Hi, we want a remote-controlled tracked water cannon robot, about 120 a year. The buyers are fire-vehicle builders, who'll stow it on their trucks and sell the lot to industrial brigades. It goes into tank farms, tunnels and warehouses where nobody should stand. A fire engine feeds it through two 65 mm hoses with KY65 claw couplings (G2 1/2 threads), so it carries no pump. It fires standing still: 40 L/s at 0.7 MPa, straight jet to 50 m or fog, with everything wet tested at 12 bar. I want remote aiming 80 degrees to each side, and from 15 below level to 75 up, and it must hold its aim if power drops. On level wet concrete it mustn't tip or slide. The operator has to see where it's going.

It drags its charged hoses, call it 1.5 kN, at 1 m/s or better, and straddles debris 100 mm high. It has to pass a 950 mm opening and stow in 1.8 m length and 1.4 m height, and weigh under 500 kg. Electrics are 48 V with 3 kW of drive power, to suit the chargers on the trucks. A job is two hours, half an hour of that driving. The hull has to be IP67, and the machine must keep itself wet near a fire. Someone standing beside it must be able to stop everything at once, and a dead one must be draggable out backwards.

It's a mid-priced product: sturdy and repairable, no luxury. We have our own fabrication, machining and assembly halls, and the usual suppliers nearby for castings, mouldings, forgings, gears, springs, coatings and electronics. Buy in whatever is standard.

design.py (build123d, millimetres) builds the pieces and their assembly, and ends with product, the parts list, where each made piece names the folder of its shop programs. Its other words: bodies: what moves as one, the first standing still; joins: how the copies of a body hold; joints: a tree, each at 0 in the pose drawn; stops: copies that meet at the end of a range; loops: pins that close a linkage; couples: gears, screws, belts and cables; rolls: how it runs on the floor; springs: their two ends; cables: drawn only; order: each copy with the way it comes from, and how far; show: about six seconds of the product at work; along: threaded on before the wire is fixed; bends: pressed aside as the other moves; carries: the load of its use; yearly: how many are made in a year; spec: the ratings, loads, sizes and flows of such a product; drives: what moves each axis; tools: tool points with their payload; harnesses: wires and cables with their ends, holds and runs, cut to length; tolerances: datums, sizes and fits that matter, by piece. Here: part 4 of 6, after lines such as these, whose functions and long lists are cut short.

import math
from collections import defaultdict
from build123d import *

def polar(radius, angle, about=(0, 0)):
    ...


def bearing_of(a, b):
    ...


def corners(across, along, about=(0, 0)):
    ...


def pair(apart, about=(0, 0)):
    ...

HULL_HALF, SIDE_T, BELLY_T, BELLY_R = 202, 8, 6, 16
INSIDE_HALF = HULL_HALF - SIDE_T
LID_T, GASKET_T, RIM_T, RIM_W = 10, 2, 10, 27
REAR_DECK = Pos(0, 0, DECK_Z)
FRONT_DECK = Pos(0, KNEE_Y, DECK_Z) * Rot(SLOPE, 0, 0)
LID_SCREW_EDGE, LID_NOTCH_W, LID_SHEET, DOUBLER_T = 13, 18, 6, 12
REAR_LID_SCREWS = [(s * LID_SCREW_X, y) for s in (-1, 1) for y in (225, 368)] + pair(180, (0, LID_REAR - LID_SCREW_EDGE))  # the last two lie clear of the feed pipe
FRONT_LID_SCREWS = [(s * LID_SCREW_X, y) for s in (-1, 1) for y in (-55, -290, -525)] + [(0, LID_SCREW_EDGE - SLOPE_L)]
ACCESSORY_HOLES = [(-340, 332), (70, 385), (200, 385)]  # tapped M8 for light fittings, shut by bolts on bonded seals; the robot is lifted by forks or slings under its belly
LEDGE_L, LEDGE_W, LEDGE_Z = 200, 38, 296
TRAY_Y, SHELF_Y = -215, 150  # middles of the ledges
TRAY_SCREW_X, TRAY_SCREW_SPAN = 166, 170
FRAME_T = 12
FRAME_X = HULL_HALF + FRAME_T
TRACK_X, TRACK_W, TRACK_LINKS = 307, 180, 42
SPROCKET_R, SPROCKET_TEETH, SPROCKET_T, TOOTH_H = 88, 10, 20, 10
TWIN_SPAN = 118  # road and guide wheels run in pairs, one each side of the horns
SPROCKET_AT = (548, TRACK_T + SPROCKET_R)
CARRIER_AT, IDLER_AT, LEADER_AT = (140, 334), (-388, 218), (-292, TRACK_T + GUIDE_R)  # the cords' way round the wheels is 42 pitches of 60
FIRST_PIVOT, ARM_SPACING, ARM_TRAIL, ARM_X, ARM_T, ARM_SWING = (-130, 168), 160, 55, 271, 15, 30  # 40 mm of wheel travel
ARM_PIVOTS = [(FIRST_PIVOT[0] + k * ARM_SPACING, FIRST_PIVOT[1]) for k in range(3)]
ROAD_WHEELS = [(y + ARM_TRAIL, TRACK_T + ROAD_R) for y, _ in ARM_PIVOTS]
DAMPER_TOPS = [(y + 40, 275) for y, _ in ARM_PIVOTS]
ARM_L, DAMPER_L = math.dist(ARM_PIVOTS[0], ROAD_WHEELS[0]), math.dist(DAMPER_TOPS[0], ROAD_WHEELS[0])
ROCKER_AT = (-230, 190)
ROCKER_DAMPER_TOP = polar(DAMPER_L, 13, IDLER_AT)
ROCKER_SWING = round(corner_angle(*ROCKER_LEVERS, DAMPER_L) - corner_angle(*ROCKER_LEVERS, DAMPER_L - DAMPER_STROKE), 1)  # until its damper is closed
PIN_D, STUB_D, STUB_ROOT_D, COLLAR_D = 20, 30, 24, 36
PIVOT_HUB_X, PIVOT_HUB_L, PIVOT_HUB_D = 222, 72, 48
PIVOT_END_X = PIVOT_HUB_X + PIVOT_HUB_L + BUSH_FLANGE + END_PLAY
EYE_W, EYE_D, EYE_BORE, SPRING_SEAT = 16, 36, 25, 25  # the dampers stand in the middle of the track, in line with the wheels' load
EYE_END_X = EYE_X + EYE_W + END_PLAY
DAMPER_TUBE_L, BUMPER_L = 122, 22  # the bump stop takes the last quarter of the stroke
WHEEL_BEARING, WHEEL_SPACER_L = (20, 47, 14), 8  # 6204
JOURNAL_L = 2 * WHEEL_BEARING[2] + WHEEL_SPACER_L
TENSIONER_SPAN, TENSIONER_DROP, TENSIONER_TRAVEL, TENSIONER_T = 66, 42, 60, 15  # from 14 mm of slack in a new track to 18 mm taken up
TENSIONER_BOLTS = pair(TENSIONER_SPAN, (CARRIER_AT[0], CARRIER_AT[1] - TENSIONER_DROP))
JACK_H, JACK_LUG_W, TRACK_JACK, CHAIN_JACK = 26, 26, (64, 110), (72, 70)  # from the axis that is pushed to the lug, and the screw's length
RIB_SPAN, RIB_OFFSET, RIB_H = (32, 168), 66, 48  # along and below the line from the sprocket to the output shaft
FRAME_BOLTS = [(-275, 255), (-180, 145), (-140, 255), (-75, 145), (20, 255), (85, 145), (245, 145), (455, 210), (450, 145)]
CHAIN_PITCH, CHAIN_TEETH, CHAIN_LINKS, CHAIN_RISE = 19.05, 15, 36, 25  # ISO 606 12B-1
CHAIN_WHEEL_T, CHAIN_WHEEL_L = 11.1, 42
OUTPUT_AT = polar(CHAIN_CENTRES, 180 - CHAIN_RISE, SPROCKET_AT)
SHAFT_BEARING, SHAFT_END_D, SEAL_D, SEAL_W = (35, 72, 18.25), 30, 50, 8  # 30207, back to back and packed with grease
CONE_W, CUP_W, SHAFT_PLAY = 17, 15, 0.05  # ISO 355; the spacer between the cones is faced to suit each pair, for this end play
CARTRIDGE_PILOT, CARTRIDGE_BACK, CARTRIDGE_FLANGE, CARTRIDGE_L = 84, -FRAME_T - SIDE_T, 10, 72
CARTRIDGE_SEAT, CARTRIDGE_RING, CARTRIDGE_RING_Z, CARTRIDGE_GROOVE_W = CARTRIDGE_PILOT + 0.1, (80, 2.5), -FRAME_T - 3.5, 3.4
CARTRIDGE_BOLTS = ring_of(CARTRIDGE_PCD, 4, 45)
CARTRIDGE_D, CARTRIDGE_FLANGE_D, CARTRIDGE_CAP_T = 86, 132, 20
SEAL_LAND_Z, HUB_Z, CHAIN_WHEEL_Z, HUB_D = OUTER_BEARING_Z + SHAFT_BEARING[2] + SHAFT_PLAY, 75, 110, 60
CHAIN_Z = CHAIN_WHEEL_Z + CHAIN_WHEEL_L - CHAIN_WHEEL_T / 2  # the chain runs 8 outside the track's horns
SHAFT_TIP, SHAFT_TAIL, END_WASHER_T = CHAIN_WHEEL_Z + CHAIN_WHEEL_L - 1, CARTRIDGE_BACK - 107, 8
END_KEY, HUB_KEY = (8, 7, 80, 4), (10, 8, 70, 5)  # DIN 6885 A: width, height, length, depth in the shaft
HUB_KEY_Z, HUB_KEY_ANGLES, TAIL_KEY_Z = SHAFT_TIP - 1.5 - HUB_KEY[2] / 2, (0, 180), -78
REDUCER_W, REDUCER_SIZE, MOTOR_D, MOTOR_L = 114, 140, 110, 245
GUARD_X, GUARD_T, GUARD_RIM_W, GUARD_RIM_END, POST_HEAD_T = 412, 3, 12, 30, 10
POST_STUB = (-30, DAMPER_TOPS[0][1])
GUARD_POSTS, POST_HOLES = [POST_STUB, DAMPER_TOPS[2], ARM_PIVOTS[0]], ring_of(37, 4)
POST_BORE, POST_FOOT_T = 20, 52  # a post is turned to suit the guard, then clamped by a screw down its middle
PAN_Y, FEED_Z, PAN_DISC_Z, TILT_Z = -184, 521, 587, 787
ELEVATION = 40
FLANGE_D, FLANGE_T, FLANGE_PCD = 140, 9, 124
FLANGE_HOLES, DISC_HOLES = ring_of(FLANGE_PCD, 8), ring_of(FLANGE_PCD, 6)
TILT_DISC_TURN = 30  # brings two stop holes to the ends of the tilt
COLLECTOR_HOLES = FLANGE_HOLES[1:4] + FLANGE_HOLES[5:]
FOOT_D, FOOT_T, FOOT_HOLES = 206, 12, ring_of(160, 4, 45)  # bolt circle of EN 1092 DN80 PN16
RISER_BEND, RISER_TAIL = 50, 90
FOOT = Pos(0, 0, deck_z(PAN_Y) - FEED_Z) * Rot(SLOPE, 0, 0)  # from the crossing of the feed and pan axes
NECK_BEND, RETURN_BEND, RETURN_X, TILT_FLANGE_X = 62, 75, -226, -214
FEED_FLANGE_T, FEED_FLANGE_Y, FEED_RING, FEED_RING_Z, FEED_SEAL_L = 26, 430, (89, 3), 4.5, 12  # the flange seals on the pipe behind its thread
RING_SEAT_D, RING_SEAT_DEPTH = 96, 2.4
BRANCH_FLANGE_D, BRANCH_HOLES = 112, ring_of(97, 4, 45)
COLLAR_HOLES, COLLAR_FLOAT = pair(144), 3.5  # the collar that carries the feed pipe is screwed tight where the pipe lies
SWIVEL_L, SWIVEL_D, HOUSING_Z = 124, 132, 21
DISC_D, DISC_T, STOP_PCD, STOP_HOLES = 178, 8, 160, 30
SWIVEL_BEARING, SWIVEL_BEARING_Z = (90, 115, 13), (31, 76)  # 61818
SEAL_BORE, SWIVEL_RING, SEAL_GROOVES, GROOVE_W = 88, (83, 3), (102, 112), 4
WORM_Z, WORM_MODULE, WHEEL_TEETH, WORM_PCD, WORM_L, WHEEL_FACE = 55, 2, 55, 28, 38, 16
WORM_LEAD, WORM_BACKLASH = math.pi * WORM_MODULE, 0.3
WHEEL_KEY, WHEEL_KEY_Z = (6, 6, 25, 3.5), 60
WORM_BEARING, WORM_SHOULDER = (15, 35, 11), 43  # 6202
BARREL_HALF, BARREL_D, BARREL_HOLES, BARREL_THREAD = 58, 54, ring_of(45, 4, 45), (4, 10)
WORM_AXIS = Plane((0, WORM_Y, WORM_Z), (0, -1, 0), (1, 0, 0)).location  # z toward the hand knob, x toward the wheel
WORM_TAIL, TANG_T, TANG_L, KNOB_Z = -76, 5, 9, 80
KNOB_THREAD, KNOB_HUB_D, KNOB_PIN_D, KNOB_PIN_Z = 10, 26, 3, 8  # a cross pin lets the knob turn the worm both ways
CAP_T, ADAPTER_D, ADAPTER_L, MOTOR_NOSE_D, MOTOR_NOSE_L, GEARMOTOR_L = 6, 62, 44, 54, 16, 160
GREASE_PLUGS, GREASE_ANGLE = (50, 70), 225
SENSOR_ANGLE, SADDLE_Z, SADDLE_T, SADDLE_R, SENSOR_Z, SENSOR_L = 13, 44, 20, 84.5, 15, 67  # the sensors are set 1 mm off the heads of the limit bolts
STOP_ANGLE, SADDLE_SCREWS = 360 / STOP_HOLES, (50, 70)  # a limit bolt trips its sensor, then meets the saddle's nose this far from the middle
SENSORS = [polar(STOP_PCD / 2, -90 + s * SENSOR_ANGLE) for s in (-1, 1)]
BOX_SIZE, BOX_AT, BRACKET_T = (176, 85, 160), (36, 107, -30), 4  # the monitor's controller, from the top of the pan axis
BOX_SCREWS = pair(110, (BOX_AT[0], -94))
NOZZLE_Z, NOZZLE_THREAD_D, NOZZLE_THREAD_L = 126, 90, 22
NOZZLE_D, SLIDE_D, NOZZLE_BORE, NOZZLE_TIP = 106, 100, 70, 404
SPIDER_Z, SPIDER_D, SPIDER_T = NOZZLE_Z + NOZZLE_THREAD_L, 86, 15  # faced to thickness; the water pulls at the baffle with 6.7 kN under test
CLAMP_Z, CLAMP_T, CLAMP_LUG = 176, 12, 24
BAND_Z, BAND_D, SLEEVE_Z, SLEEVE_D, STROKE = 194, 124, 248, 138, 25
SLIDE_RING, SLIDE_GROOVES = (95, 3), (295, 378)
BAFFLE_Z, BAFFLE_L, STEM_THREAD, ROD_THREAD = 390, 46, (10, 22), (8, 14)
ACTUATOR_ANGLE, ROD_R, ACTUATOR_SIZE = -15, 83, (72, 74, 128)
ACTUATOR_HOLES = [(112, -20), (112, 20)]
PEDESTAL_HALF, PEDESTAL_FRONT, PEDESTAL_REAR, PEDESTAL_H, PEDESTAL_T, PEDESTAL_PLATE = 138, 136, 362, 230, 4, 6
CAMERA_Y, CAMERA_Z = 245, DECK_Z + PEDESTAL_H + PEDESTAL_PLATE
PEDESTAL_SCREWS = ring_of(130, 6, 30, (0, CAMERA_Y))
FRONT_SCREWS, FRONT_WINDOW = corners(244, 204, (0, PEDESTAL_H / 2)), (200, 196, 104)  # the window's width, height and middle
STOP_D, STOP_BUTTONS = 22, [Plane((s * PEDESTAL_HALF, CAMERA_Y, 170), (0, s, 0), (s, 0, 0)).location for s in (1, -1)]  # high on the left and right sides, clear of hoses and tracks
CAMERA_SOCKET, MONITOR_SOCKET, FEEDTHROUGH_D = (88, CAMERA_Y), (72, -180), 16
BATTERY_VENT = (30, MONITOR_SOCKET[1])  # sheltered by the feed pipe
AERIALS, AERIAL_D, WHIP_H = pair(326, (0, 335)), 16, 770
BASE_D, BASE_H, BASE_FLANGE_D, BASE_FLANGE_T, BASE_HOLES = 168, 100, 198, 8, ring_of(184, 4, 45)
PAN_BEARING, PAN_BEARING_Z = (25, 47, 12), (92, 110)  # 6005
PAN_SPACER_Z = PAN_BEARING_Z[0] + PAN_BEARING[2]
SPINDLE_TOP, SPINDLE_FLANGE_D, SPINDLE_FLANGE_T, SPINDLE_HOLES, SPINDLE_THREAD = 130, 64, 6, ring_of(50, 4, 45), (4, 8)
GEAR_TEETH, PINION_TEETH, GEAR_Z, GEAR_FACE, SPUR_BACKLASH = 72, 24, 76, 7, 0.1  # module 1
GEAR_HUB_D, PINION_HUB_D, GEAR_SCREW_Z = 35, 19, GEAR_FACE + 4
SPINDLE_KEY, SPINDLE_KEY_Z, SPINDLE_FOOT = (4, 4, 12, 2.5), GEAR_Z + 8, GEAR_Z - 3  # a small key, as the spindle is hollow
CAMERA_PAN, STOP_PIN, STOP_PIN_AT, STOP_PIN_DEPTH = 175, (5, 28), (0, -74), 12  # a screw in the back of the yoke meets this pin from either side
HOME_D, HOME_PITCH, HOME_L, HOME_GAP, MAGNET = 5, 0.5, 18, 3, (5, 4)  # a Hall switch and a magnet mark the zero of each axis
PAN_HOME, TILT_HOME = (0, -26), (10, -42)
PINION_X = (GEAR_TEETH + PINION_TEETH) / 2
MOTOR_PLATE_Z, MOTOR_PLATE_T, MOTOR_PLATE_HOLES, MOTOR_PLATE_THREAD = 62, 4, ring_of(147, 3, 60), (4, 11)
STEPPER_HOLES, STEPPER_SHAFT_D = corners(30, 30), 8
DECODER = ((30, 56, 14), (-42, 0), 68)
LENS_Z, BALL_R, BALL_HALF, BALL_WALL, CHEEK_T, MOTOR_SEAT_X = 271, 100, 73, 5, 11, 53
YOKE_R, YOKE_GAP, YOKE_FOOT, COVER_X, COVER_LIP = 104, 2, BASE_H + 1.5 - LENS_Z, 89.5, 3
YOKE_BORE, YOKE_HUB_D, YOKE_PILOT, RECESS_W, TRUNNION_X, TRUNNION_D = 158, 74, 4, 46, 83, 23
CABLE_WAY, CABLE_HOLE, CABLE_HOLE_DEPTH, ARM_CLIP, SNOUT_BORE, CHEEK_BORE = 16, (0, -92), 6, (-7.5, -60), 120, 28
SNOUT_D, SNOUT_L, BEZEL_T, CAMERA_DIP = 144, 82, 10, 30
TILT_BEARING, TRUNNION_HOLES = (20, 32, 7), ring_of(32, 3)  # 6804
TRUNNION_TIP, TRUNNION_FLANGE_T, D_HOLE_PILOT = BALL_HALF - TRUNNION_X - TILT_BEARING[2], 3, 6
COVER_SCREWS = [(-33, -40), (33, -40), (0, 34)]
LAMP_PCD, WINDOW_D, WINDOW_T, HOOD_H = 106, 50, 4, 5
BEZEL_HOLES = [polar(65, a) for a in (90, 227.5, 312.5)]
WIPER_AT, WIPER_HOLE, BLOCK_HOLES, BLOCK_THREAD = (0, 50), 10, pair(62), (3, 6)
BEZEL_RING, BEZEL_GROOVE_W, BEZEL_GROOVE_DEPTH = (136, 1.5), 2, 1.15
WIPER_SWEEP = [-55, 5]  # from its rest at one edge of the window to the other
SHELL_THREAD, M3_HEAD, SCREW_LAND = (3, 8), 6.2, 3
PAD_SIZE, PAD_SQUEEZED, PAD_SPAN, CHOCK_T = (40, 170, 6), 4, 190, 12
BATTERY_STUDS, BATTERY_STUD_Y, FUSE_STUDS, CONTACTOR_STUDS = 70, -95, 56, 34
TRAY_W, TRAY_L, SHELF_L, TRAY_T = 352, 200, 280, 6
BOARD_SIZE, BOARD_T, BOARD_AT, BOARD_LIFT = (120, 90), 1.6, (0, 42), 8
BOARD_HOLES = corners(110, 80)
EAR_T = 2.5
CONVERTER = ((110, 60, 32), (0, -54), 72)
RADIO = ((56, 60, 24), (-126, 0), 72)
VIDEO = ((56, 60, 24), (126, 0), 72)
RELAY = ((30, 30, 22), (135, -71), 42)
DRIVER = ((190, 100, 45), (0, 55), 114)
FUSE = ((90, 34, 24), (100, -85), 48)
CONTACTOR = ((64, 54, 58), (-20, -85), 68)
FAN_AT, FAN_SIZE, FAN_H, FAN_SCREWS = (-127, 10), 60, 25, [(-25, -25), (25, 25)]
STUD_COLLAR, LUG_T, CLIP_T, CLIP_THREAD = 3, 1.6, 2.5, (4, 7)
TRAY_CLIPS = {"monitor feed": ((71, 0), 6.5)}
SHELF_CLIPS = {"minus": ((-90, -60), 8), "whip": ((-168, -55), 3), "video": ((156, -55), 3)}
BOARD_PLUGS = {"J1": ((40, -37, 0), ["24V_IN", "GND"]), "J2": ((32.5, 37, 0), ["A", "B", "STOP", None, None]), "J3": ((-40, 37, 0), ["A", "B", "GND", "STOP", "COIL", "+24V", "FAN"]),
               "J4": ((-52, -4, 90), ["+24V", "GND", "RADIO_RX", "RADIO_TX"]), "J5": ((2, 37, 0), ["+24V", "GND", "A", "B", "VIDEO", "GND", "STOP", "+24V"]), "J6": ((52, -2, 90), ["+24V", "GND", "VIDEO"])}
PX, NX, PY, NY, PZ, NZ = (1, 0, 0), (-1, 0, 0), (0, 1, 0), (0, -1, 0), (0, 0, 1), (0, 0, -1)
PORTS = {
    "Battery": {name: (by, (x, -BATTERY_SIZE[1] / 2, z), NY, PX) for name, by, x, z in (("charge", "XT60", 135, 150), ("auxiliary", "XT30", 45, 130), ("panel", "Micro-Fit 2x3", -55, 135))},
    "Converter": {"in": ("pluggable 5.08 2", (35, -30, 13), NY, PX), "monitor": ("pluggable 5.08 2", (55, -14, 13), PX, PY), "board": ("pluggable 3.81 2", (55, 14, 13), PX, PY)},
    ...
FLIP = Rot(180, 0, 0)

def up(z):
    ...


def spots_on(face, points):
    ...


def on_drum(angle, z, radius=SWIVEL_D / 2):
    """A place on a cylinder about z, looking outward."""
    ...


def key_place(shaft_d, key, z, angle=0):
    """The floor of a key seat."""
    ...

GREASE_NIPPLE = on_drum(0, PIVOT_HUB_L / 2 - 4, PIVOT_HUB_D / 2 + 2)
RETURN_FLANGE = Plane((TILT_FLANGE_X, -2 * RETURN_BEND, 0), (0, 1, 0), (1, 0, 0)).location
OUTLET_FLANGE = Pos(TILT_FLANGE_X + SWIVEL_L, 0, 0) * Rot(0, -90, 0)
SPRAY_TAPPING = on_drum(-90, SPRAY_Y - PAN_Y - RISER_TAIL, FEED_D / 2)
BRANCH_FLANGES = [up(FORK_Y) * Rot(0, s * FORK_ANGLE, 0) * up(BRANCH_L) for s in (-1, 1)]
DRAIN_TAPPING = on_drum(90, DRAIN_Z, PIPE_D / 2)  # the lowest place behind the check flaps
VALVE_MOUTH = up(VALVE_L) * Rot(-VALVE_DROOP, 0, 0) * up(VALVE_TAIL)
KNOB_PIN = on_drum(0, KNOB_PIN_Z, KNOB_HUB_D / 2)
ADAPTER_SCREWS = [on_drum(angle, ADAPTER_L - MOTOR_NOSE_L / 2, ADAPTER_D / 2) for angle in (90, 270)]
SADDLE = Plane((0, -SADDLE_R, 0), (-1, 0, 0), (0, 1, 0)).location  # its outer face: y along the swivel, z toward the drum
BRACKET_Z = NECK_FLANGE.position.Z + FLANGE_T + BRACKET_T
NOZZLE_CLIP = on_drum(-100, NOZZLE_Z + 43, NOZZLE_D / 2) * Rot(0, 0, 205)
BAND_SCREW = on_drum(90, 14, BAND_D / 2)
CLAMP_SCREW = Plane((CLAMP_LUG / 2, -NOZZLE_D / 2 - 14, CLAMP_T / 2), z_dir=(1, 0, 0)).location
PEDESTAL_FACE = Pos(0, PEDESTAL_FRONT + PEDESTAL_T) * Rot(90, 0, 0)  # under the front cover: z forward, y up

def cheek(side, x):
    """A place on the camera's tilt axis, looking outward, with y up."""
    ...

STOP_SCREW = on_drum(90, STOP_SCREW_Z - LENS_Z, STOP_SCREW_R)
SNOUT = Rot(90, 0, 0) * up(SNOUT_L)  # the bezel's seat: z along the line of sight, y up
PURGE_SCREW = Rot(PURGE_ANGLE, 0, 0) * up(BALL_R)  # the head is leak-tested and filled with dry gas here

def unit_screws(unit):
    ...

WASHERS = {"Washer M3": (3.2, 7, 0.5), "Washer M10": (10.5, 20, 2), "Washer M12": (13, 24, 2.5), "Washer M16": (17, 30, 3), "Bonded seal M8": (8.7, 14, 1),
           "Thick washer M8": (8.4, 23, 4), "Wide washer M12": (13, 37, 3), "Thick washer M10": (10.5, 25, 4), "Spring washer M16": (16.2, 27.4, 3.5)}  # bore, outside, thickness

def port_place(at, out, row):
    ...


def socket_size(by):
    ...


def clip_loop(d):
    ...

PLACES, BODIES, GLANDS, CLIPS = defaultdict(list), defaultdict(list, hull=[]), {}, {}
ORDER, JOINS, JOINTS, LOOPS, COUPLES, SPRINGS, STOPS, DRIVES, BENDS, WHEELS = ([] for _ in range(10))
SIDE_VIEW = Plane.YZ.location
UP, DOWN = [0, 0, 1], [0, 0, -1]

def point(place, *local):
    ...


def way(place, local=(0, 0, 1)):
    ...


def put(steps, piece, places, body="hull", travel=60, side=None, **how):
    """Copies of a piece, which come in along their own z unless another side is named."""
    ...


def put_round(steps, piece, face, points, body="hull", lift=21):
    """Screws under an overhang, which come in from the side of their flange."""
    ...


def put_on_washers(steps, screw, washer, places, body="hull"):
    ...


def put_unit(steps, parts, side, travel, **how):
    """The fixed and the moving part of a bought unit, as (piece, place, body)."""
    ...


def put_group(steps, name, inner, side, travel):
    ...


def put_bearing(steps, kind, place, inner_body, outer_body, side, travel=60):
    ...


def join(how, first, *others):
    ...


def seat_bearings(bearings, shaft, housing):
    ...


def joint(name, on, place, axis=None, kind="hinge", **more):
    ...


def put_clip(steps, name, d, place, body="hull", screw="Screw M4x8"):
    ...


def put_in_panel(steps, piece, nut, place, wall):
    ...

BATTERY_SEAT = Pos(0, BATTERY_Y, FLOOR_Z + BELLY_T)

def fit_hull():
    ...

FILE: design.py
def fit_running_gear(s, hand):
    out, inward, across = [s, 0, 0], [-s, 0, 0], [1, 0, 0]

    def at(x, spot, angle=0):
        """A round piece that points outward."""
        return Plane((s * x, *spot), (0, *polar(1, angle)), out).location

    def plate(x, thickness, spot=(0, 0), angle=0):
        return Pos(min(s * x, s * (x + thickness)), *spot) * SIDE_VIEW * Rot(0, 0, angle)

    def fit_wheel(order, name, piece, middle, carrier):
        """The z of its middle points to the free end of the axle."""
        steps = []
        disc = put(steps, piece, middle, name)
        _, inside = put_bearing(steps, "Wheel bearing", middle * up(-JOURNAL_L / 2), carrier, name, way(middle, DOWN))
        put(steps, "Wheel spacer", middle * up(-WHEEL_SPACER_L / 2), carrier)
        _, outside = put_bearing(steps, "Wheel bearing", middle * up(WHEEL_SPACER_L / 2), carrier, name, way(middle))
        join("press", disc, inside, outside)
        put_group(order, name, steps, way(middle), 120)
        put(order, "Flange bolt", middle * up(JOURNAL_L / 2), carrier)
        joint(name, carrier, middle, across)
        rolling.append((name, disc))

    def fit_arm(name, piece, place, pivot, top, swing, wheel_piece, wheels):
        """The damper stands on the axle of the first pair of wheels."""
        steps, tube, rod, sprung = [], name + " damper", name + " damper rod", wheels[0][1]
        arm, seat = put(steps, piece, place, name), at(PIVOT_HUB_X, pivot, 90)
        axles = put(steps, "Wheel axle", [at(TRACK_X, spot) for _, spot in wheels], name, 80)
        hub = put(steps, "Pivot hub", seat, name, side=inward)
        join("weld", arm, hub, *axles)
        join("press", hub, put(steps, "Pivot bush", seat, name, side=inward), put(steps, "Pivot bush", seat * up(PIVOT_HUB_L) * FLIP, name, side=out))
        put(steps, "Grease nipple", seat * GREASE_NIPPLE, name, 20)
        hung = Pos(s * TRACK_X, *top) * Rot(bearing_of(top, sprung) - 90, 0, 0) * Rot(0, 0, 90)
        *damper, bumper, spring = put_unit(steps, [("Damper body", hung, tube), ("Damper rod", hung, rod), ("Bump stop", hung, rod), ("Suspension spring", hung * up(SPRING_SEAT), "hull")], out, 100)
        put(steps, "Eye spacer", at(EYE_END_X, sprung), name, 80)
        stroke = DAMPER_L - math.dist(top, polar(math.dist(pivot, sprung), bearing_of(pivot, sprung) + swing, pivot))
        joint(name, "hull", seat * up(PIVOT_HUB_L / 2), [math.copysign(1, swing), 0, 0], range=[0, abs(swing)])
        joint(tube, "hull", hung, across)
        joint(rod, tube, hung * up(DAMPER_TUBE_L - 12), way(hung, DOWN), "slide", range=[0, round(stroke, 1)])
        for label, spot in wheels:
            fit_wheel(steps, f"{hand} inner {label}", wheel_piece, at(TRACK_X - TWIN_SPAN / 2, spot) * FLIP, name)
            outer_wheels.append((f"{hand} {label}", wheel_piece, at(TRACK_X + TWIN_SPAN / 2, spot), name))
        put_group(ORDER, name, steps, out, 200)
        put(ORDER, "End washer", at(PIVOT_END_X, pivot))
        if pivot not in GUARD_POSTS:
            put(ORDER, "Long flange bolt", at(PIVOT_END_X + END_WASHER_T, pivot))
        if top not in GUARD_POSTS:
            put_on_washers(ORDER, "Flange bolt", "Wide washer M12", [at(EYE_END_X, top)])
        LOOPS.append({"between": [rod, name], "at": point(at(TRACK_X, sprung)), "axis": across})
        SPRINGS.append({"copy": spring, "from": [tube, point(hung, 0, 0, SPRING_SEAT)], "to": [rod, point(hung, 0, 0, DAMPER_L - SPRING_SEAT)]})
        STOPS.extend({"joint": name, "at": end, "between": damper} for end in (0, abs(swing)))
        BENDS.append([bumper, damper[0]])

    def jack_axis(spot, angle):
        """Its z points away from what the screw pushes, its x outward."""
        return Plane((s * (FRAME_X + JACK_H), *spot), out, (0, *polar(1, angle))).location

    def fit_jack(axis, pushed_d, lug_at, length):
        put(ORDER, "Nut M12", axis * up(lug_at + ARM_T), side=out)
        put(ORDER, f"Bolt M12x{length}", axis * up(pushed_d / 2 + length), travel=length)

    def fit_cartridge(name, piece, spot, angle, housing_angle=0):
        steps, face, turned = [], at(FRAME_X, spot, housing_angle), at(FRAME_X, spot, angle)
        housing = put(steps, "Cartridge", face)
        inside = put_bearing(steps, "Shaft bearing", face * up(CARTRIDGE_BACK), name, "hull", inward)
        put(steps, "Shaft spacer", face * up(CARTRIDGE_BACK + CONE_W), name, 90)
        cone = face * up(SEAL_LAND_Z) * FLIP
        outside = put_unit(steps, [("Shaft bearing inner ring", cone, name), ("Shaft bearing outer ring", cone * up(SHAFT_PLAY), "hull")], out, 60)
        shaft = put(steps, piece, turned, name, 200, inward)
        seat_bearings([inside, outside], shaft, housing)
        join("press", housing, put(steps, "Shaft seal", face * up(SEAL_LAND_Z + 2), travel=120))
        join("glue", shaft, put(steps, "Seal sleeve", turned * up(SEAL_LAND_Z), name, 120))  # sealant keeps water from creeping along the shaft
        for key_angle in HUB_KEY_ANGLES:
            put(steps, "Hub key", turned * key_place(SHAFT_BEARING[0], HUB_KEY, HUB_KEY_Z, key_angle), name)
        if spot == OUTPUT_AT:
            put(steps, "Cartridge O-ring", face * up(CARTRIDGE_RING_Z), travel=140, side=inward)
            put(steps, "End key", turned * key_place(SHAFT_END_D, END_KEY, TAIL_KEY_Z), name)
        put_group(ORDER, name, steps, out, 200)
        joint(name, "hull", face, across)
        return turned

    def lock_end(face, body):
        path = [way(face, (0, 0, 30)), [0, -40, 300]]
        put(ORDER, "End washer", face, body, path=path)
        put(ORDER, "Long flange bolt", face * up(END_WASHER_T), body, path=path)

    rolling, outer_wheels, steps = [], [], []
    track_jack, chain_jack = jack_axis(CARRIER_AT, -90), jack_axis(SPROCKET_AT, 180 - CHAIN_RISE)
    rib = Plane((s * FRAME_X, *polar(RIB_OFFSET + FRAME_T / 2, -90 - CHAIN_RISE, SPROCKET_AT)), way(chain_jack), way(chain_jack, PY)).location * up(-FRAME_T / 2)
    frame = put(steps, "Track frame", plate(HULL_HALF, FRAME_T))
    join("weld", frame, put(steps, "Tail rib", rib, side=out), *put(steps, "Jack lug", [track_jack * up(TRACK_JACK[0]), chain_jack * up(CHAIN_JACK[0])], side=out),
         *put(steps, "Pivot stub", [at(FRAME_X, p) for p in (*ARM_PIVOTS, ROCKER_AT)]), *put(steps, "Damper stub", [at(FRAME_X, p) for p in (*DAMPER_TOPS, ROCKER_DAMPER_TOP, POST_STUB)]))
    put_group(ORDER, hand + " frame", steps, out, 100)
    put_on_washers(ORDER, "Bolt M12x35", "Washer M12", [at(FRAME_X, p) for p in FRAME_BOLTS])
    put_on_washers(ORDER, "Bolt M8x10", "Bonded seal M8", [at(HULL_HALF, p) for p in ACCESSORY_HOLES])

    output, sprocket = hand + " output shaft", hand + " sprocket"
    driven = fit_cartridge(sprocket, "Sprocket shaft", SPROCKET_AT, -CHAIN_RISE, -CHAIN_RISE)
    put(ORDER, "Cartridge O-ring", driven * up(CARTRIDGE_RING_Z), side=inward)  # once its groove has passed the frame's slot
    put(ORDER, "Cartridge cap", driven * up(-FRAME_T - CARTRIDGE_CAP_T), side=inward)
    put(ORDER, "Screw M10x40", spots_on(driven * up(CARTRIDGE_FLANGE), CARTRIDGE_BOLTS))
    fit_jack(chain_jack, CARTRIDGE_D, *CHAIN_JACK)
    reducer = Pos(s * (INSIDE_HALF - REDUCER_W / 2), *OUTPUT_AT) * SIDE_VIEW
    gearmotor = put_unit(ORDER, [("Drive gearmotor", reducer, "hull"), ("Drive hollow shaft", reducer * Rot(0, 0, 180 - CHAIN_RISE), output)], None, 0, path=[[-s * 45, 0, 0], [0, -70, 0], [0, 0, 400]])
    driving = fit_cartridge(output, "Output shaft", OUTPUT_AT, 180 - CHAIN_RISE)
    put(ORDER, "Screw M10x45", spots_on(at(FRAME_X + CARTRIDGE_FLANGE, OUTPUT_AT), CARTRIDGE_BOLTS))
    join("glue", f"Side plate-{1 if s > 0 else 2}", gearmotor[0])  # flange sealant round the four screws
    put(ORDER, "Chain spacer", driving * up(HUB_Z), output, 120)
    steps = []
    hub = put(steps, "Sprocket hub", driven * up(HUB_Z), sprocket)
    toothed = put(steps, "Track sprocket", at(TRACK_X - SPROCKET_T / 2, SPROCKET_AT, -90), sprocket)
    join("weld", hub, toothed)
    put_group(ORDER, hand + " sprocket wheel", steps, out, 120)
    chain_wheels = []
    for shaft, body in ((driving, output), (driven, sprocket)):
        chain_wheels.append(put(ORDER, "Chain wheel", shaft * up(CHAIN_WHEEL_Z + CHAIN_WHEEL_L) * FLIP, body, side=out))
        lock_end(shaft * up(CHAIN_WHEEL_Z + CHAIN_WHEEL_L), body)
    chain = put(ORDER, "Chain", at(FRAME_X + CHAIN_Z, OUTPUT_AT, -CHAIN_RISE), in_place="opened")
    COUPLES.append({"follows": output, "drive": sprocket, "between": chain_wheels, "belt": chain})
    DRIVES.append({"joint": sprocket, "by": gearmotor, "rated": 110, "peak": 260, "speed": 720, "brake": True})

    steps = []
    tensioner = put(steps, "Tensioner plate", plate(FRAME_X, TENSIONER_T, CARRIER_AT))
    pin = put(steps, "Carrier stub", at(FRAME_X + TENSIONER_T, CARRIER_AT))
    join("weld", tensioner, pin)
    put_group(ORDER, hand + " tensioner", steps, out, 200)
    put_on_washers(ORDER, "Screw M10x30", "Thick washer M10", [at(FRAME_X + TENSIONER_T, p) for p in TENSIONER_BOLTS])
    fit_jack(track_jack, STUB_D, *TRACK_JACK)
    for k, (pivot, spot, top) in enumerate(zip(ARM_PIVOTS, ROAD_WHEELS, DAMPER_TOPS), 1):
        fit_arm(f"{hand} arm {k}", "Swing arm", plate(ARM_X, ARM_T, pivot, bearing_of(pivot, spot)), pivot, top, ARM_SWING, "Road wheel", [(f"road wheel {k}", spot)])
    fit_arm(hand + " rocker", "Rocker", plate(ARM_X, ARM_T, ROCKER_AT), ROCKER_AT, ROCKER_DAMPER_TOP, -ROCKER_SWING, "Guide wheel", [("idler", IDLER_AT), ("leading wheel", LEADER_AT)])
    fit_wheel(ORDER, hand + " carrier roller", "Carrier roller", at(TRACK_X, CARRIER_AT), "hull")
    # The endless track is hooked over the sprocket and laid on the inner wheels with the carrier roller let down; the outer wheels follow
    track = put(ORDER, "Track", Pos(s * TRACK_X, 0, 0) * SIDE_VIEW, in_place="wound")
    for outer in outer_wheels:
        fit_wheel(ORDER, *outer)
    COUPLES.extend({"follows": name, "drive": sprocket, "between": [disc, toothed], "belt": track} for name, disc in rolling)
    BENDS.extend([track, disc] for _, disc in rolling if disc.startswith("Guide"))
    WHEELS.append([sprocket, toothed])

    for piece, screw, x, spots in (("Upper post", "Screw M12x70", EYE_END_X, GUARD_POSTS[:2]), ("Lower post", "Screw M12x80", PIVOT_END_X + END_WASHER_T, GUARD_POSTS[2:])):
        put(ORDER, piece, [at(x, p) for p in spots], travel=200)
        put(ORDER, screw, [at(x + POST_FOOT_T, p) for p in spots], travel=200)
    steps = []
    join("weld", put(steps, hand.capitalize() + " guard", at(GUARD_X, (0, 0))), put(steps, "Guard rim", plate(GUARD_X - GUARD_RIM_W, GUARD_RIM_W), side=inward))
    put_group(ORDER, hand + " guard", steps, out, 60)
    put(ORDER, "Button screw M6x12", [spot for post in GUARD_POSTS for spot in spots_on(at(GUARD_X + GUARD_T, post), POST_HOLES)])


TRAY, SHELF = (Pos(0, y, LEDGE_Z + TRAY_T) for y in (TRAY_Y, SHELF_Y))


def fit_electrics():
    battery = put(ORDER, "Battery", BATTERY_SEAT, travel=350)
    join("glue", battery, *put(ORDER, "Battery pad", spots_on(Pos(0, TRAY_Y, LEDGE_Z - PAD_SQUEEZED), pair(PAD_SPAN)), travel=200))  # self-adhesive; the tray presses on them
    for piece, face, units in (("Control tray", TRAY, {"Converter": CONVERTER, "Stop relay": RELAY, "Command radio": RADIO, "Video transmitter": VIDEO}), ("Power shelf", SHELF, {"Motor driver": DRIVER, "Fuse": FUSE, "Contactor": CONTACTOR})):
        put(ORDER, piece, face * up(-TRAY_T), travel=200)
        put(ORDER, "Screw M6x12", spots_on(face, corners(2 * TRAY_SCREW_X, TRAY_SCREW_SPAN)))
        for name, unit in units.items():
            put(ORDER, name, face * Pos(*unit[1]), travel=200)
        put(ORDER, "Screw M4x8", spots_on(face * up(EAR_T), [p for unit in units.values() for p in unit_screws(unit)]))
    for face, clips in ((TRAY, TRAY_CLIPS), (SHELF, SHELF_CLIPS)):
        for name, (spot, d) in clips.items():
            put_clip(ORDER, name, d, face * Pos(*spot))
    put(ORDER, "Fan", SHELF * Pos(*FAN_AT), travel=200)
    put(ORDER, "Screw M4x30", spots_on(SHELF * Pos(*FAN_AT, FAN_H), FAN_SCREWS))
    put(ORDER, "Standoff", spots_on(TRAY * Pos(*BOARD_AT), BOARD_HOLES))
    put(ORDER, "Control board", TRAY * Pos(*BOARD_AT, BOARD_LIFT), travel=200)
    put(ORDER, "Screw M3x6", spots_on(TRAY * Pos(*BOARD_AT, BOARD_LIFT + BOARD_T), BOARD_HOLES))
    for top, apart in ((Pos(0, BATTERY_STUD_Y, LEDGE_Z - PAD_SQUEEZED), BATTERY_STUDS), *[(SHELF * Pos(*unit[1], unit[0][2]), d) for unit, d in ((FUSE, FUSE_STUDS), (CONTACTOR, CONTACTOR_STUDS))]):
        put(ORDER, "Nut M8", spots_on(top * up(STUD_COLLAR + LUG_T), pair(apart)), travel=150)


RISER = Pos(0, PAN_Y, FEED_Z)
PAN_TOP = Pos(0, PAN_Y, TILT_Z)
PAN_SWIVEL = Pos(0, PAN_Y, PAN_DISC_Z)
TILT_SWIVEL = PAN_TOP * Pos(0, -2 * RETURN_BEND) * OUTLET_FLANGE
JET = PAN_TOP * Pos(0, -2 * RETURN_BEND) * Rot(90 - ELEVATION, 0, 0)
ACTUATOR = JET * Rot(0, 0, ACTUATOR_ANGLE) * Pos(ROD_R, 0, CLAMP_Z + CLAMP_T)
CAMERA = Pos(0, CAMERA_Y, CAMERA_Z)
EYE = CAMERA * up(LENS_Z)


def fit_lid():
    steps = []
    lid, under = put(steps, "Lid", Pos()), RISER * FOOT * up(-LID_SHEET - DOUBLER_T)
    doubler = put(steps, "Lid doubler", under, side=way(FOOT, DOWN))
    join("weld", lid, doubler, put(steps, "Lid flange", Pos(), side=DOWN), *put(steps, "Cap nut M8", [spot * FLIP for spot in spots_on(REAR_DECK * up(-LID_SHEET), PEDESTAL_SCREWS)]))  # all round
    join("weld", doubler, *put(steps, "Cap nut M16", spots_on(under * FLIP, FOOT_HOLES)))
    put_in_panel(steps, "Camera feedthrough", "Panel nut M16", REAR_DECK * Pos(*CAMERA_SOCKET), LID_SHEET)
    put_in_panel(steps, "Monitor feedthrough", "Panel nut M16", FRONT_DECK * Pos(*MONITOR_SOCKET), LID_SHEET)
    put_in_panel(steps, "Battery vent", "Panel nut M16", FRONT_DECK * Pos(*BATTERY_VENT), LID_SHEET)
    whip, stubby = spots_on(REAR_DECK, AERIALS)
    put_unit(steps, [("Whip", whip, "hull"), ("Whip tip", whip, "hull")], UP, 60)
    put(steps, "Panel nut M16", whip * up(-LID_SHEET) * FLIP)
    put_in_panel(steps, "Video aerial", "Panel nut M16", stubby, LID_SHEET)
    put(ORDER, "Lid gasket", Pos())
    decks = (REAR_DECK, REAR_LID_SCREWS), (FRONT_DECK, FRONT_LID_SCREWS)
    for face, screws in decks:
        put(ORDER, "Gasket stop", spots_on(face * up(-LID_T - GASKET_T), screws))
    put_group(ORDER, "lid", steps, UP, 200)
    for face, screws in decks:
        put_on_washers(ORDER, "Screw M8x16", "Bonded seal M8", spots_on(face * up(-LID_SHEET), screws))
    steps = []
    wall = put(steps, "Pedestal wall", REAR_DECK)
    plates = [put(steps, "Pedestal floor", REAR_DECK, side=DOWN), put(steps, "Pedestal top", REAR_DECK * up(PEDESTAL_H))]
    back = put(steps, "Pedestal back", REAR_DECK * Pos(0, PEDESTAL_REAR + PEDESTAL_PLATE) * Rot(90, 0, 0), side=[0, 1, 0])
    join("weld", wall, *plates, back)
    join("weld", back, *plates)
    for button in STOP_BUTTONS:
        put_in_panel(steps, "Emergency stop", "Panel nut M22", REAR_DECK * button, PEDESTAL_T)
    put_group(ORDER, "pedestal", steps, UP, 100)
    put(ORDER, "Screw M8x20", spots_on(REAR_DECK * up(PEDESTAL_PLATE), PEDESTAL_SCREWS), travel=260)
    put(ORDER, "Pedestal cover", REAR_DECK * PEDESTAL_FACE)
    put(ORDER, "Button screw M4x10", spots_on(REAR_DECK * PEDESTAL_FACE * up(PEDESTAL_T), FRONT_SCREWS))
    put(ORDER, "Pipe grommet", Pos(0, PEDESTAL_FRONT, FEED_Z) * Rot(90, 0, 0))


def fit_inlets():
    steps, aft = [], Rot(-90, 0, 0)
    join("weld", put(steps, "Riser", RISER), put(steps, "Feed pipe", RISER * Pos(0, RISER_TAIL) * aft))  # TIG
    put_group(ORDER, "riser", steps, [0, -1, 0], 900)
    put_round(ORDER, "Washer M16", RISER * FOOT * up(FOOT_T), FOOT_HOLES)
    washer_top = RISER * FOOT * up(FOOT_T + WASHERS["Washer M16"][2])
    put_round(ORDER, "Spring washer M16", washer_top, FOOT_HOLES)
    put_round(ORDER, "Bolt M16x50", washer_top * up(WASHERS["Spring washer M16"][2]), FOOT_HOLES, lift=53)
    join("glue", "Feed pipe-1", put(ORDER, "Spray head", RISER * Pos(0, RISER_TAIL) * aft * SPRAY_TAPPING, travel=30))  # thread sealant
    collar = Pos(0, PEDESTAL_REAR + PEDESTAL_PLATE, FEED_Z) * aft
    put(ORDER, "Pipe collar", collar, travel=80)
    put_on_washers(ORDER, "Screw M8x16", "Thick washer M8", spots_on(collar * up(PEDESTAL_PLATE), COLLAR_HOLES))
    face = Pos(0, FEED_FLANGE_Y, FEED_Z) * aft
    steps = []
    join("glue", "Feed pipe-1", put(steps, "Feed flange", face * up(-FEED_FLANGE_T)))  # thread locker keeps the fork level
    put(steps, "Feed O-ring", face * up(FEED_RING_Z - FEED_FLANGE_T), side=way(aft, DOWN))
    put_group(ORDER, "feed flange", steps, way(aft), 60)
    put(ORDER, "Flange O-ring", face * up(-RING_SEAT_DEPTH / 2))
    put(ORDER, "Collector", face)
    put_round(ORDER, "Screw M6x20", face * up(FLANGE_T), COLLECTOR_HOLES)
    join("glue", "Collector-1", put(ORDER, "Drain valve", face * DRAIN_TAPPING, travel=30))  # thread sealant
    for branch in BRANCH_FLANGES:
        put(ORDER, "Inlet valve", face * branch)
        put_round(ORDER, "Screw M6x20", face * branch * up(FLANGE_T), BRANCH_HOLES)
        put(ORDER, "Hose coupling", face * branch * VALVE_MOUTH)


def fit_swivel(steps, name, drum, disc, inner_body, limits, sense):
    """The drum and the worm ride on the pan body, the disc and the wheel on the riser or the outlet elbow."""
    axis, rotor = way(drum), name + " worm"
    put(steps, "Flange O-ring", disc * up(RING_SEAT_DEPTH / 2), inner_body)
    spigot = put(steps, "Swivel spigot", disc, inner_body)
    put(steps, "Sunk screw M6x16", spots_on(disc * up(DISC_T), DISC_HOLES), inner_body)
    clocked = bearing_of((0, 0), way(drum.inverse() * disc, (1, 0, 0)))
    ends = [-90 - math.copysign(STOP_ANGLE, sense * end) - sense * end - clocked for end in limits]
    bolts = put(steps, "Screw M6x8", spots_on(disc * up(DISC_T), [polar(STOP_PCD / 2, angle) for angle in ends]), inner_body)
    ring = put(steps, "Bearing ring", drum * up(HOUSING_Z), "pan", 130)
    first = put_bearing(steps, "Swivel bearing", drum * up(SWIVEL_BEARING_Z[0]), inner_body, "pan", axis, 120)
    put(steps, "Wheel key", disc * key_place(SWIVEL_BEARING[0], WHEEL_KEY, WHEEL_KEY_Z), inner_body)
    gear = put(steps, "Worm wheel", disc * up(WORM_Z), inner_body, 120)
    second = put_bearing(steps, "Swivel bearing", drum * up(SWIVEL_BEARING_Z[1]), inner_body, "pan", axis)
    join("snap", spigot, put(steps, "Circlip", disc * up(SWIVEL_BEARING_Z[1] + SWIVEL_BEARING[2] + 0.1), inner_body))
    for z in SEAL_GROOVES:
        put(steps, "Swivel O-ring", disc * up(z), inner_body)
    housing = put(steps, "Swivel housing", drum, "pan", 130)
    seat_bearings([first, second], spigot, housing)
    join("glue", housing, ring)  # thread locker
    knob_end, motor_end = drum * WORM_AXIS, drum * WORM_AXIS * FLIP
    turned = knob_end * Rot(0, 0, WHEEL_TEETH * (clocked - 90))
    worm = put(steps, "Worm", turned, rotor, 140, lead=WORM_LEAD, at=point(turned))
    seat_bearings([put_bearing(steps, "Worm bearing", end * up(WORM_SHOULDER), rotor, "pan", way(end)) for end in (knob_end, motor_end)], worm, housing)
    for piece, end in (("Worm cap", knob_end), ("Motor adapter", motor_end)):
        put(steps, piece, end * up(BARREL_HALF), "pan")
        put(steps, "Screw M4x14", spots_on(end * up(BARREL_HALF + CAP_T), BARREL_HOLES), "pan")
    put(steps, "Hand knob", turned * up(KNOB_Z), rotor)
    join("press", worm, put(steps, "Knob pin", turned * up(KNOB_Z) * KNOB_PIN * up(-KNOB_HUB_D), rotor, 28))
    nose = up(BARREL_HALF + ADAPTER_L)
    motor = put_unit(steps, [(name.title() + " motor", motor_end * nose, "pan"), (name.title() + " motor shaft", turned * FLIP * nose, rotor)], way(motor_end), 60)
    for screw, (label, d) in zip(ADAPTER_SCREWS, (("outer clip", 8), ("inner clip", 9.5))):
        if name == "tilt":
            put_clip(steps, label, d, motor_end * up(BARREL_HALF) * screw, "pan", "Screw M4x14")
        else:
            put(steps, "Button screw M4x10", motor_end * up(BARREL_HALF) * screw, "pan", 30)
    put(steps, "Button screw M6x6", [drum * on_drum(GREASE_ANGLE, z) for z in GREASE_PLUGS], "pan", 20)
    saddle = put(steps, "Sensor saddle", drum * SADDLE, "pan", side=way(drum, (0, -1, 0)))
    put(steps, "Screw M6x25", [drum * on_drum(-90, z, SADDLE_R) for z in SADDLE_SCREWS], "pan")
    STOPS.extend({"joint": name, "at": end, "between": [bolt, saddle]} for end, bolt in zip(limits, bolts))
    put(steps, "Limit sensor", spots_on(drum * up(SENSOR_Z), SENSORS), "pan")
    joint(rotor, "pan", turned)
    COUPLES.append({"follows": rotor, "drive": name, "ratio": sense * WHEEL_TEETH, "between": [worm, gear]})
    return motor


def fit_monitor():
    pan_range, tilt_range = [-90, 90], [-18 - ELEVATION, 90 - ELEVATION]
    joint("pan", "hull", PAN_SWIVEL, range=pan_range)
    joint("tilt", "pan", TILT_SWIVEL, range=tilt_range)
    DRIVES.append({"joint": "pan", "by": fit_swivel(ORDER, "pan", PAN_SWIVEL, PAN_SWIVEL, "hull", pan_range, -1), "rated": 60, "peak": 120, "speed": 24, "brake": True})
    put(ORDER, "Flange O-ring", PAN_SWIVEL * up(SWIVEL_L - RING_SEAT_DEPTH / 2), "pan")
    put(ORDER, "Pan body", PAN_TOP, "pan")
    steps = []
    put(steps, "Controller bracket", PAN_TOP, "pan")
    put(steps, "Monitor controller", PAN_TOP * Pos(*BOX_AT), "pan", side=[0, 1, 0])
    put(steps, "Screw M6x12", spots_on(PAN_TOP * Pos(0, BOX_AT[1] - BRACKET_T) * Rot(90, 0, 0), BOX_SCREWS), "pan")
    put_group(ORDER, "controller", steps, [0, 1, 0], 60)
    put(ORDER, "Screw M6x25", spots_on(PAN_TOP * up(BRACKET_Z), FLANGE_HOLES[1:3]), "pan", 26)
    put_round(ORDER, "Screw M6x20", PAN_TOP * up(BRACKET_Z - BRACKET_T), [FLANGE_HOLES[k] for k in (0, 3, 5, 6, 7)], "pan")

    steps = []
    join("weld", put(steps, "Outlet elbow", JET, "tilt"), put(steps, "Outlet nipple", JET, "tilt"))  # TIG
    DRIVES.append({"joint": "tilt", "by": fit_swivel(steps, "tilt", TILT_SWIVEL, JET * OUTLET_FLANGE * Rot(0, 0, TILT_DISC_TURN), "tilt", tilt_range, 1), "rated": 95, "peak": 120, "speed": 10, "brake": True})
    put(steps, "Flange O-ring", TILT_SWIVEL * up(SWIVEL_L - RING_SEAT_DEPTH / 2), "pan")
    ORDER.extend([{"group": "tilt swivel", "steps": steps}, {"put": ["@tilt swivel"], "path": [[5, 0, 0], [0, -300, 0]]}])
    put_round(ORDER, "Screw M6x20", PAN_TOP * RETURN_FLANGE * up(-FLANGE_T) * FLIP, FLANGE_HOLES[1:], "pan")

def fit_nozzle():
    forward, back, sideways, steps = way(JET), way(JET, DOWN), JET * Rot(0, 0, ACTUATOR_ANGLE), []
    body = put(steps, "Nozzle body", JET, "tilt")
    put(steps, "Spider", JET * up(SPIDER_Z), "tilt", side=back)
    put(steps, "Stem", JET * up(SPIDER_Z + SPIDER_T), "tilt", 300)
    put(steps, "Lock nut M12", JET * up(SPIDER_Z) * FLIP, "tilt")
    put(steps, "Baffle", JET * up(BAFFLE_Z), "tilt")
    put_on_washers(steps, "Screw M10x65", "Washer M10", [JET * up(BAFFLE_Z + BAFFLE_L)], "tilt")
    join("clamp", body, put(steps, "Actuator clamp", sideways * up(CLAMP_Z), "tilt", side=back))
    put(steps, "Screw M6x25", sideways * up(CLAMP_Z) * CLAMP_SCREW, "tilt", 30)
    put_clip(steps, "nozzle clip", 5, JET * NOZZLE_CLIP, "tilt")
    put(steps, "Stop band", JET * up(BAND_Z), "tilt", 260)
    put(steps, "Set screw M6x8", JET * up(BAND_Z) * BAND_SCREW * up(8 - (BAND_D - SLIDE_D + 0.15) / 2), "tilt")
    for z in SLIDE_GROOVES:
        put(steps, "Sleeve O-ring", JET * up(z), "tilt", 160)
    inner = []
    join("glue", put(inner, "Pattern sleeve", JET, "pattern"), put(inner, "Fog head", sideways, "pattern", 80))  # thread locker
    actuator = put_unit(inner, [("Actuator case", ACTUATOR, "tilt"), ("Actuator rod", ACTUATOR, "pattern")], back, 100)
    put(ORDER, "Flange O-ring", JET * up(NOZZLE_Z + RING_SEAT_DEPTH / 2), "tilt")
    put_group(ORDER, "nozzle", steps, forward, 60)
    put_group(ORDER, "sleeve", inner, forward, 300)
    put(ORDER, "Screw M6x20", spots_on(sideways * up(CLAMP_Z) * FLIP, ACTUATOR_HOLES), "tilt", 30)
    joint("pattern", "tilt", JET * up(SLEEVE_Z), kind="slide", range=[0, STROKE])
    STOPS.extend([{"joint": "pattern", "at": 0, "between": ["Pattern sleeve-1", "Stop band-1"]}, {"joint": "pattern", "at": STROKE, "between": actuator}])
    DRIVES.append({"joint": "pattern", "by": actuator, "rated": 1000, "peak": 1200, "speed": 6, "brake": True})


def fit_camera():
    pan, tilt, base, head, bezel = "camera pan", "camera tilt", [], [], []
    housing = put(base, "Camera base", CAMERA)
    stop_pin = put(base, "Stop pin", CAMERA * Pos(*STOP_PIN_AT, BASE_H - STOP_PIN_DEPTH + 1))
    join("press", housing, stop_pin)
    lower = put_bearing(base, "Camera pan bearing", CAMERA * up(PAN_BEARING_Z[0]), pan, "hull", DOWN, 120)
    put(base, "Spindle spacer", CAMERA * up(PAN_SPACER_Z), pan)
    upper = put_bearing(base, "Camera pan bearing", CAMERA * up(PAN_BEARING_Z[1]), pan, "hull", UP, 120)
    yoke = []
    arms = put(yoke, "Camera yoke", EYE, pan)
    stop_screw = put(yoke, "Set screw M8x20", EYE * STOP_SCREW, pan, 30)
    join("glue", arms, stop_screw, put(yoke, "Home magnet", EYE * cheek(-1, BALL_HALF + HOME_GAP) * Pos(*TILT_HOME), pan))  # thread locker, and epoxy
    seat_bearings([lower, upper], put(yoke, "Camera spindle", CAMERA, pan, 120, DOWN), housing)  # over a tube that backs the lower inner ring
    put(yoke, "Sunk screw M4x12", spots_on(CAMERA * up(SPINDLE_TOP - SPINDLE_FLANGE_T) * FLIP, SPINDLE_HOLES), pan, 80)
    put_group(base, "yoke", yoke, UP, 100)
    put(base, "Spindle key", CAMERA * key_place(PAN_BEARING[0], SPINDLE_KEY, SPINDLE_KEY_Z), pan, path=[[20, 0, 0], [0, 0, -130]])
    gear = put(base, "Camera gear", CAMERA * up(GEAR_Z), pan, 120, DOWN)
    join("snap", "Camera spindle-1", put(base, "Spindle circlip", CAMERA * up(GEAR_Z) * FLIP, pan, 120))
    join("glue", gear, put(base, "Home magnet", CAMERA * Pos(*PAN_HOME, GEAR_Z), pan, 120, DOWN))
    drive, under = [], CAMERA * up(MOTOR_PLATE_Z)
    join("glue", put(drive, "Camera motor plate", under), put(drive, "Home sensor", CAMERA * Pos(*PAN_HOME, GEAR_Z - HOME_GAP) * FLIP))  # thread locker
    mount = under * Pos(PINION_X, 0)
    meshed = mount * Rot(0, 0, 180 / PINION_TEETH)
    pan_motor = put_unit(drive, [("Stepper", mount, "hull"), ("Stepper shaft", meshed, "camera pinion")], DOWN, 60)
    put(drive, "Screw M3x8", spots_on(mount * up(MOTOR_PLATE_T), STEPPER_HOLES))
    pinion_place = meshed * up(GEAR_Z + GEAR_FACE - MOTOR_PLATE_Z) * FLIP
    pinion = put(drive, "Camera pinion", pinion_place, "camera pinion", side=UP)
    put(drive, "Set screw M4x5", pinion_place * on_drum(0, GEAR_SCREW_Z, 8), "camera pinion", 8)
    put(drive, "Camera decoder", under * FLIP * Pos(*DECODER[1]))
    put(drive, "Screw M4x8", spots_on(under * FLIP * up(EAR_T), unit_screws(DECODER)))
    put_group(base, "camera drive", drive, DOWN, 120)
    put(base, "Button screw M4x10", [spot * FLIP for spot in spots_on(under, MOTOR_PLATE_HOLES)], travel=80)

    face, rear = EYE * SNOUT, [0, 1, 0]
    front = put(bezel, "Camera bezel", face, tilt)
    wiper_motor = put_unit(bezel, [("Wiper motor", face * Pos(*WIPER_AT), tilt), ("Wiper shaft", face * Pos(*WIPER_AT), "wiper")], rear, 60)
    join("glue", front, put(bezel, "Window", face * up(BEZEL_T - WINDOW_T), tilt), put(bezel, "Lamp ring", face, tilt, side=rear), wiper_motor[0])  # sealed in with silicone
    _, blade = put_unit(bezel, [(piece, face * Pos(*WIPER_AT, BEZEL_T), "wiper") for piece in ("Wiper", "Wiper blade")], way(face), 60)
    put_on_washers(bezel, "Screw M3x6", "Washer M3", [face * Pos(*WIPER_AT, BEZEL_T + 4)], "wiper")
    BENDS.extend([blade, wiped] for wiped in ("Window-1", front, "Lamp ring-1"))
    put(bezel, "Zoom block", face, tilt, side=rear)
    put(bezel, "Screw M3x6", spots_on(face * up(-2) * FLIP, BLOCK_HOLES), tilt)
    shell = put(head, "Camera head", EYE, tilt)
    join("glue", shell, put(head, "Home sensor", EYE * cheek(-1, BALL_HALF) * Pos(*TILT_HOME) * FLIP, tilt, path=[[60, 0, 0], [0, -200, 0]]))  # thread sealant
    bearings = [put_bearing(head, "Camera tilt bearing", EYE * cheek(s, BALL_HALF - TILT_BEARING[2]), pan, tilt, [s, 0, 0]) for s in (1, -1)]
    wall = EYE * cheek(1, MOTOR_SEAT_X)
    tilt_motor = put_unit(head, [("Stepper", wall, tilt), ("Stepper shaft", wall, pan)], None, 0, path=[[-46, 0, 0], [0, -200, 0]])
    put(head, "Seal screw M3x8", spots_on(wall * up(SCREW_LAND), STEPPER_HOLES), tilt)
    put(head, "Bezel O-ring", face * up(-BEZEL_GROOVE_DEPTH / 2), tilt)
    put_group(head, "bezel", bezel, way(face), 120)
    put(head, "Seal screw M3x8", spots_on(face * up(SCREW_LAND), BEZEL_HOLES), tilt)
    put(head, "Seal screw M3x8", EYE * PURGE_SCREW, tilt)
    put_group(base, "head", head, UP, 250)
    put_clip(base, "arm", 4, EYE * cheek(-1, TRUNNION_X) * Pos(*ARM_CLIP), pan)
    for s, piece, (inner, outer) in zip((1, -1), ("Drive trunnion", "Cable trunnion"), bearings):
        join("press", shell, outer)
        join("glue", put(base, piece, EYE * cheek(s, TRUNNION_X), pan), inner)  # medium retaining compound, which also seals the seat
        put(base, "Screw M3x10", spots_on(EYE * cheek(s, TRUNNION_X + TRUNNION_FLANGE_T), TRUNNION_HOLES), pan)
        if piece == "Cable trunnion":
            join("press", piece + "-1", put(base, "Wire plug", EYE * cheek(s, TRUNNION_X + TRUNNION_TIP), pan))
        put(base, "Yoke cover", EYE * Rot(0, 0, 90 - 90 * s), pan, side=[s, 0, 0])
        put(base, "Screw M3x10", spots_on(EYE * cheek(s, COVER_X + SCREW_LAND), COVER_SCREWS), pan)
    join("glue", tilt_motor[1], "Drive trunnion-1")  # retaining compound takes the play out of the flat
    put_group(ORDER, "camera", base, UP, 100)
    put_round(ORDER, "Screw M6x14", CAMERA * up(BASE_FLANGE_T), BASE_HOLES)
    joint(pan, "hull", CAMERA * up(BASE_H), range=[-CAMERA_PAN, CAMERA_PAN])
    STOPS.extend({"joint": pan, "at": s * CAMERA_PAN, "between": [stop_screw, stop_pin]} for s in (-1, 1))
    joint("camera pinion", "hull", mount)
    joint(tilt, pan, EYE, [-1, 0, 0], range=[-CAMERA_DIP, 90])
    joint("wiper", tilt, face * Pos(*WIPER_AT), range=WIPER_SWEEP)
    COUPLES.append({"follows": "camera pinion", "drive": pan, "ratio": -GEAR_TEETH / PINION_TEETH, "between": [pinion, gear]})
    DRIVES.extend([{"joint": pan, "by": pan_motor, "rated": 4, "peak": 5, "speed": 30, "brake": True}, {"joint": tilt, "by": tilt_motor, "rated": 1.5, "peak": 1.8, "speed": 20, "brake": True},
                   {"joint": "wiper", "by": wiper_motor, "rated": 0.1, "peak": 0.2, "speed": 90}])


fit_hull()
fit_running_gear(1, "left")
fit_running_gear(-1, "right")
fit_electrics()
fit_lid()
fit_inlets()
fit_monitor()
fit_nozzle()
fit_camera()


# ======== Wiring

HARNESSES = []
# From each end or hold to the next, in the order of the runs
FREE_LENGTHS = {
    "Battery plus": [105, 94], "Fuse link": [68], "Driver plus": [88], "Battery minus": [105, 135, 63], "Phases, left": [180], "Feedback, left": [300],
    "Phases, right": [180], "Feedback, right": [300], "Charging": [100], "Panel": [95, 100], "Auxiliary feed": [80], "Board feed": [105], "Radio": [105],
    "Video link": [100], "Aerial lead, whip": [155, 160, 330], "Aerial lead, video": [155, 160, 330], "Controls": [135, 115, 60, 110, 110],
    "Camera feed": [135, 345], "Monitor feed": [110, 145, 100, 85, 145], "Monitor supply": [520], "Pan motor": [115], "Tilt motor": [225], "Tilt limits": [310, 315, 230, 275],
    "Pan limits and nozzle": [270, 285, 260, 155, 200, 470, 160], "Camera riser": [75, 270, 100, 180], "Camera pan motor": [125, 145], "Lamps": [50], "Wiper motor": [40],
    "Camera head": [300, 275, 29, 230, 125],
}
AFT, FORE, LEFT, RIGHT = [0, 1, 0], [0, -1, 0], [1, 0, 0], [-1, 0, 0]
COLOURS = {"+24V": "red", "GND": "black", "A": "yellow", "B": "green", "STOP": "orange", "COIL": "blue", "FAN": "violet", "VIDEO": "white", "RADIO_RX": "brown", "RADIO_TX": "grey"}


def place_of(copy):
    piece, number = copy.rsplit("-", 1)
    return PLACES[piece][int(number) - 1]


def end_on(copy, port, **more):
    by, *frame = PORTS[copy.rsplit("-", 1)[0]][port]
    mouth = place_of(copy) * port_place(*frame) * up(socket_size(by)[-1])
    return {"on": copy, "by": by, "at": point(mouth), "out": way(mouth), "row": way(mouth, (1, 0, 0)), **more}


def lug_on(copy, x, y, top, out):
    return {"on": copy, "by": "ring M8", "at": point(place_of(copy), x, y, top + STUD_COLLAR), "out": out, "row": UP}


def on_board(ref):
    return {"board": "Control board-1", "ref": ref}


def gland(name):
    return {"gland": {"by": GLANDS[name], "at": point(place_of(GLANDS[name]), 0, 0, 7), "along": AFT}}


def clip(name):
    """The loop of that clip, as a hold of the same name."""
    copy, d = CLIPS[name]
    return {name: {"by": copy, "at": point(place_of(copy) * clip_loop(d)), "along": way(place_of(copy), PY)}}


def harness(name, after, ends, runs, holds=None, **conductors):
    lengths = iter(FREE_LENGTHS[name])

    def measured(via):
        return [entry for stop in via[:-1] for entry in ([stop, next(lengths)] if isinstance(stop, str) else [stop])] + via[-1:]

    runs = [{**run, "via": measured(run["via"])} if isinstance(run, dict) else measured(run) for run in runs]
    HARNESSES.append({"name": name, "after": after, "ends": ends, "holds": holds or {}, "runs": runs, **conductors})


def link(name, after, first, second, via, wires, holds=None, cover=None):
    """Wires (net, size and colour, amps) from pin to like pin."""
    run = ["a", *via, "b"]
    harness(name, after, {"a": first, "b": second}, [{"via": run, "cover": cover} if cover else run], holds,
            wires=[[net, f"a.{pin}", f"b.{pin}", size, amps] for pin, (net, size, amps) in enumerate(wires, 1)])


def cable(kind, d, start, end, *cores):
    return {"kind": kind, "d": d, "from": start, "to": end, **({"cores": [[net, str(pin), str(pin), colour, amps] for pin, (net, colour, amps) in enumerate(cores, 1)]} if cores else {"amps": 0.1})}


def board_wires(ref, amps):
    return [(net, "AWG22 " + COLOURS[net], amps if pin < 2 or pin > 5 else 0.05) for pin, net in enumerate(BOARD_PLUGS[ref][1])]


def power_pair(plus, size, amps, minus="GND"):
    return [(plus, size + " red", amps), (minus, size + " black", amps)]
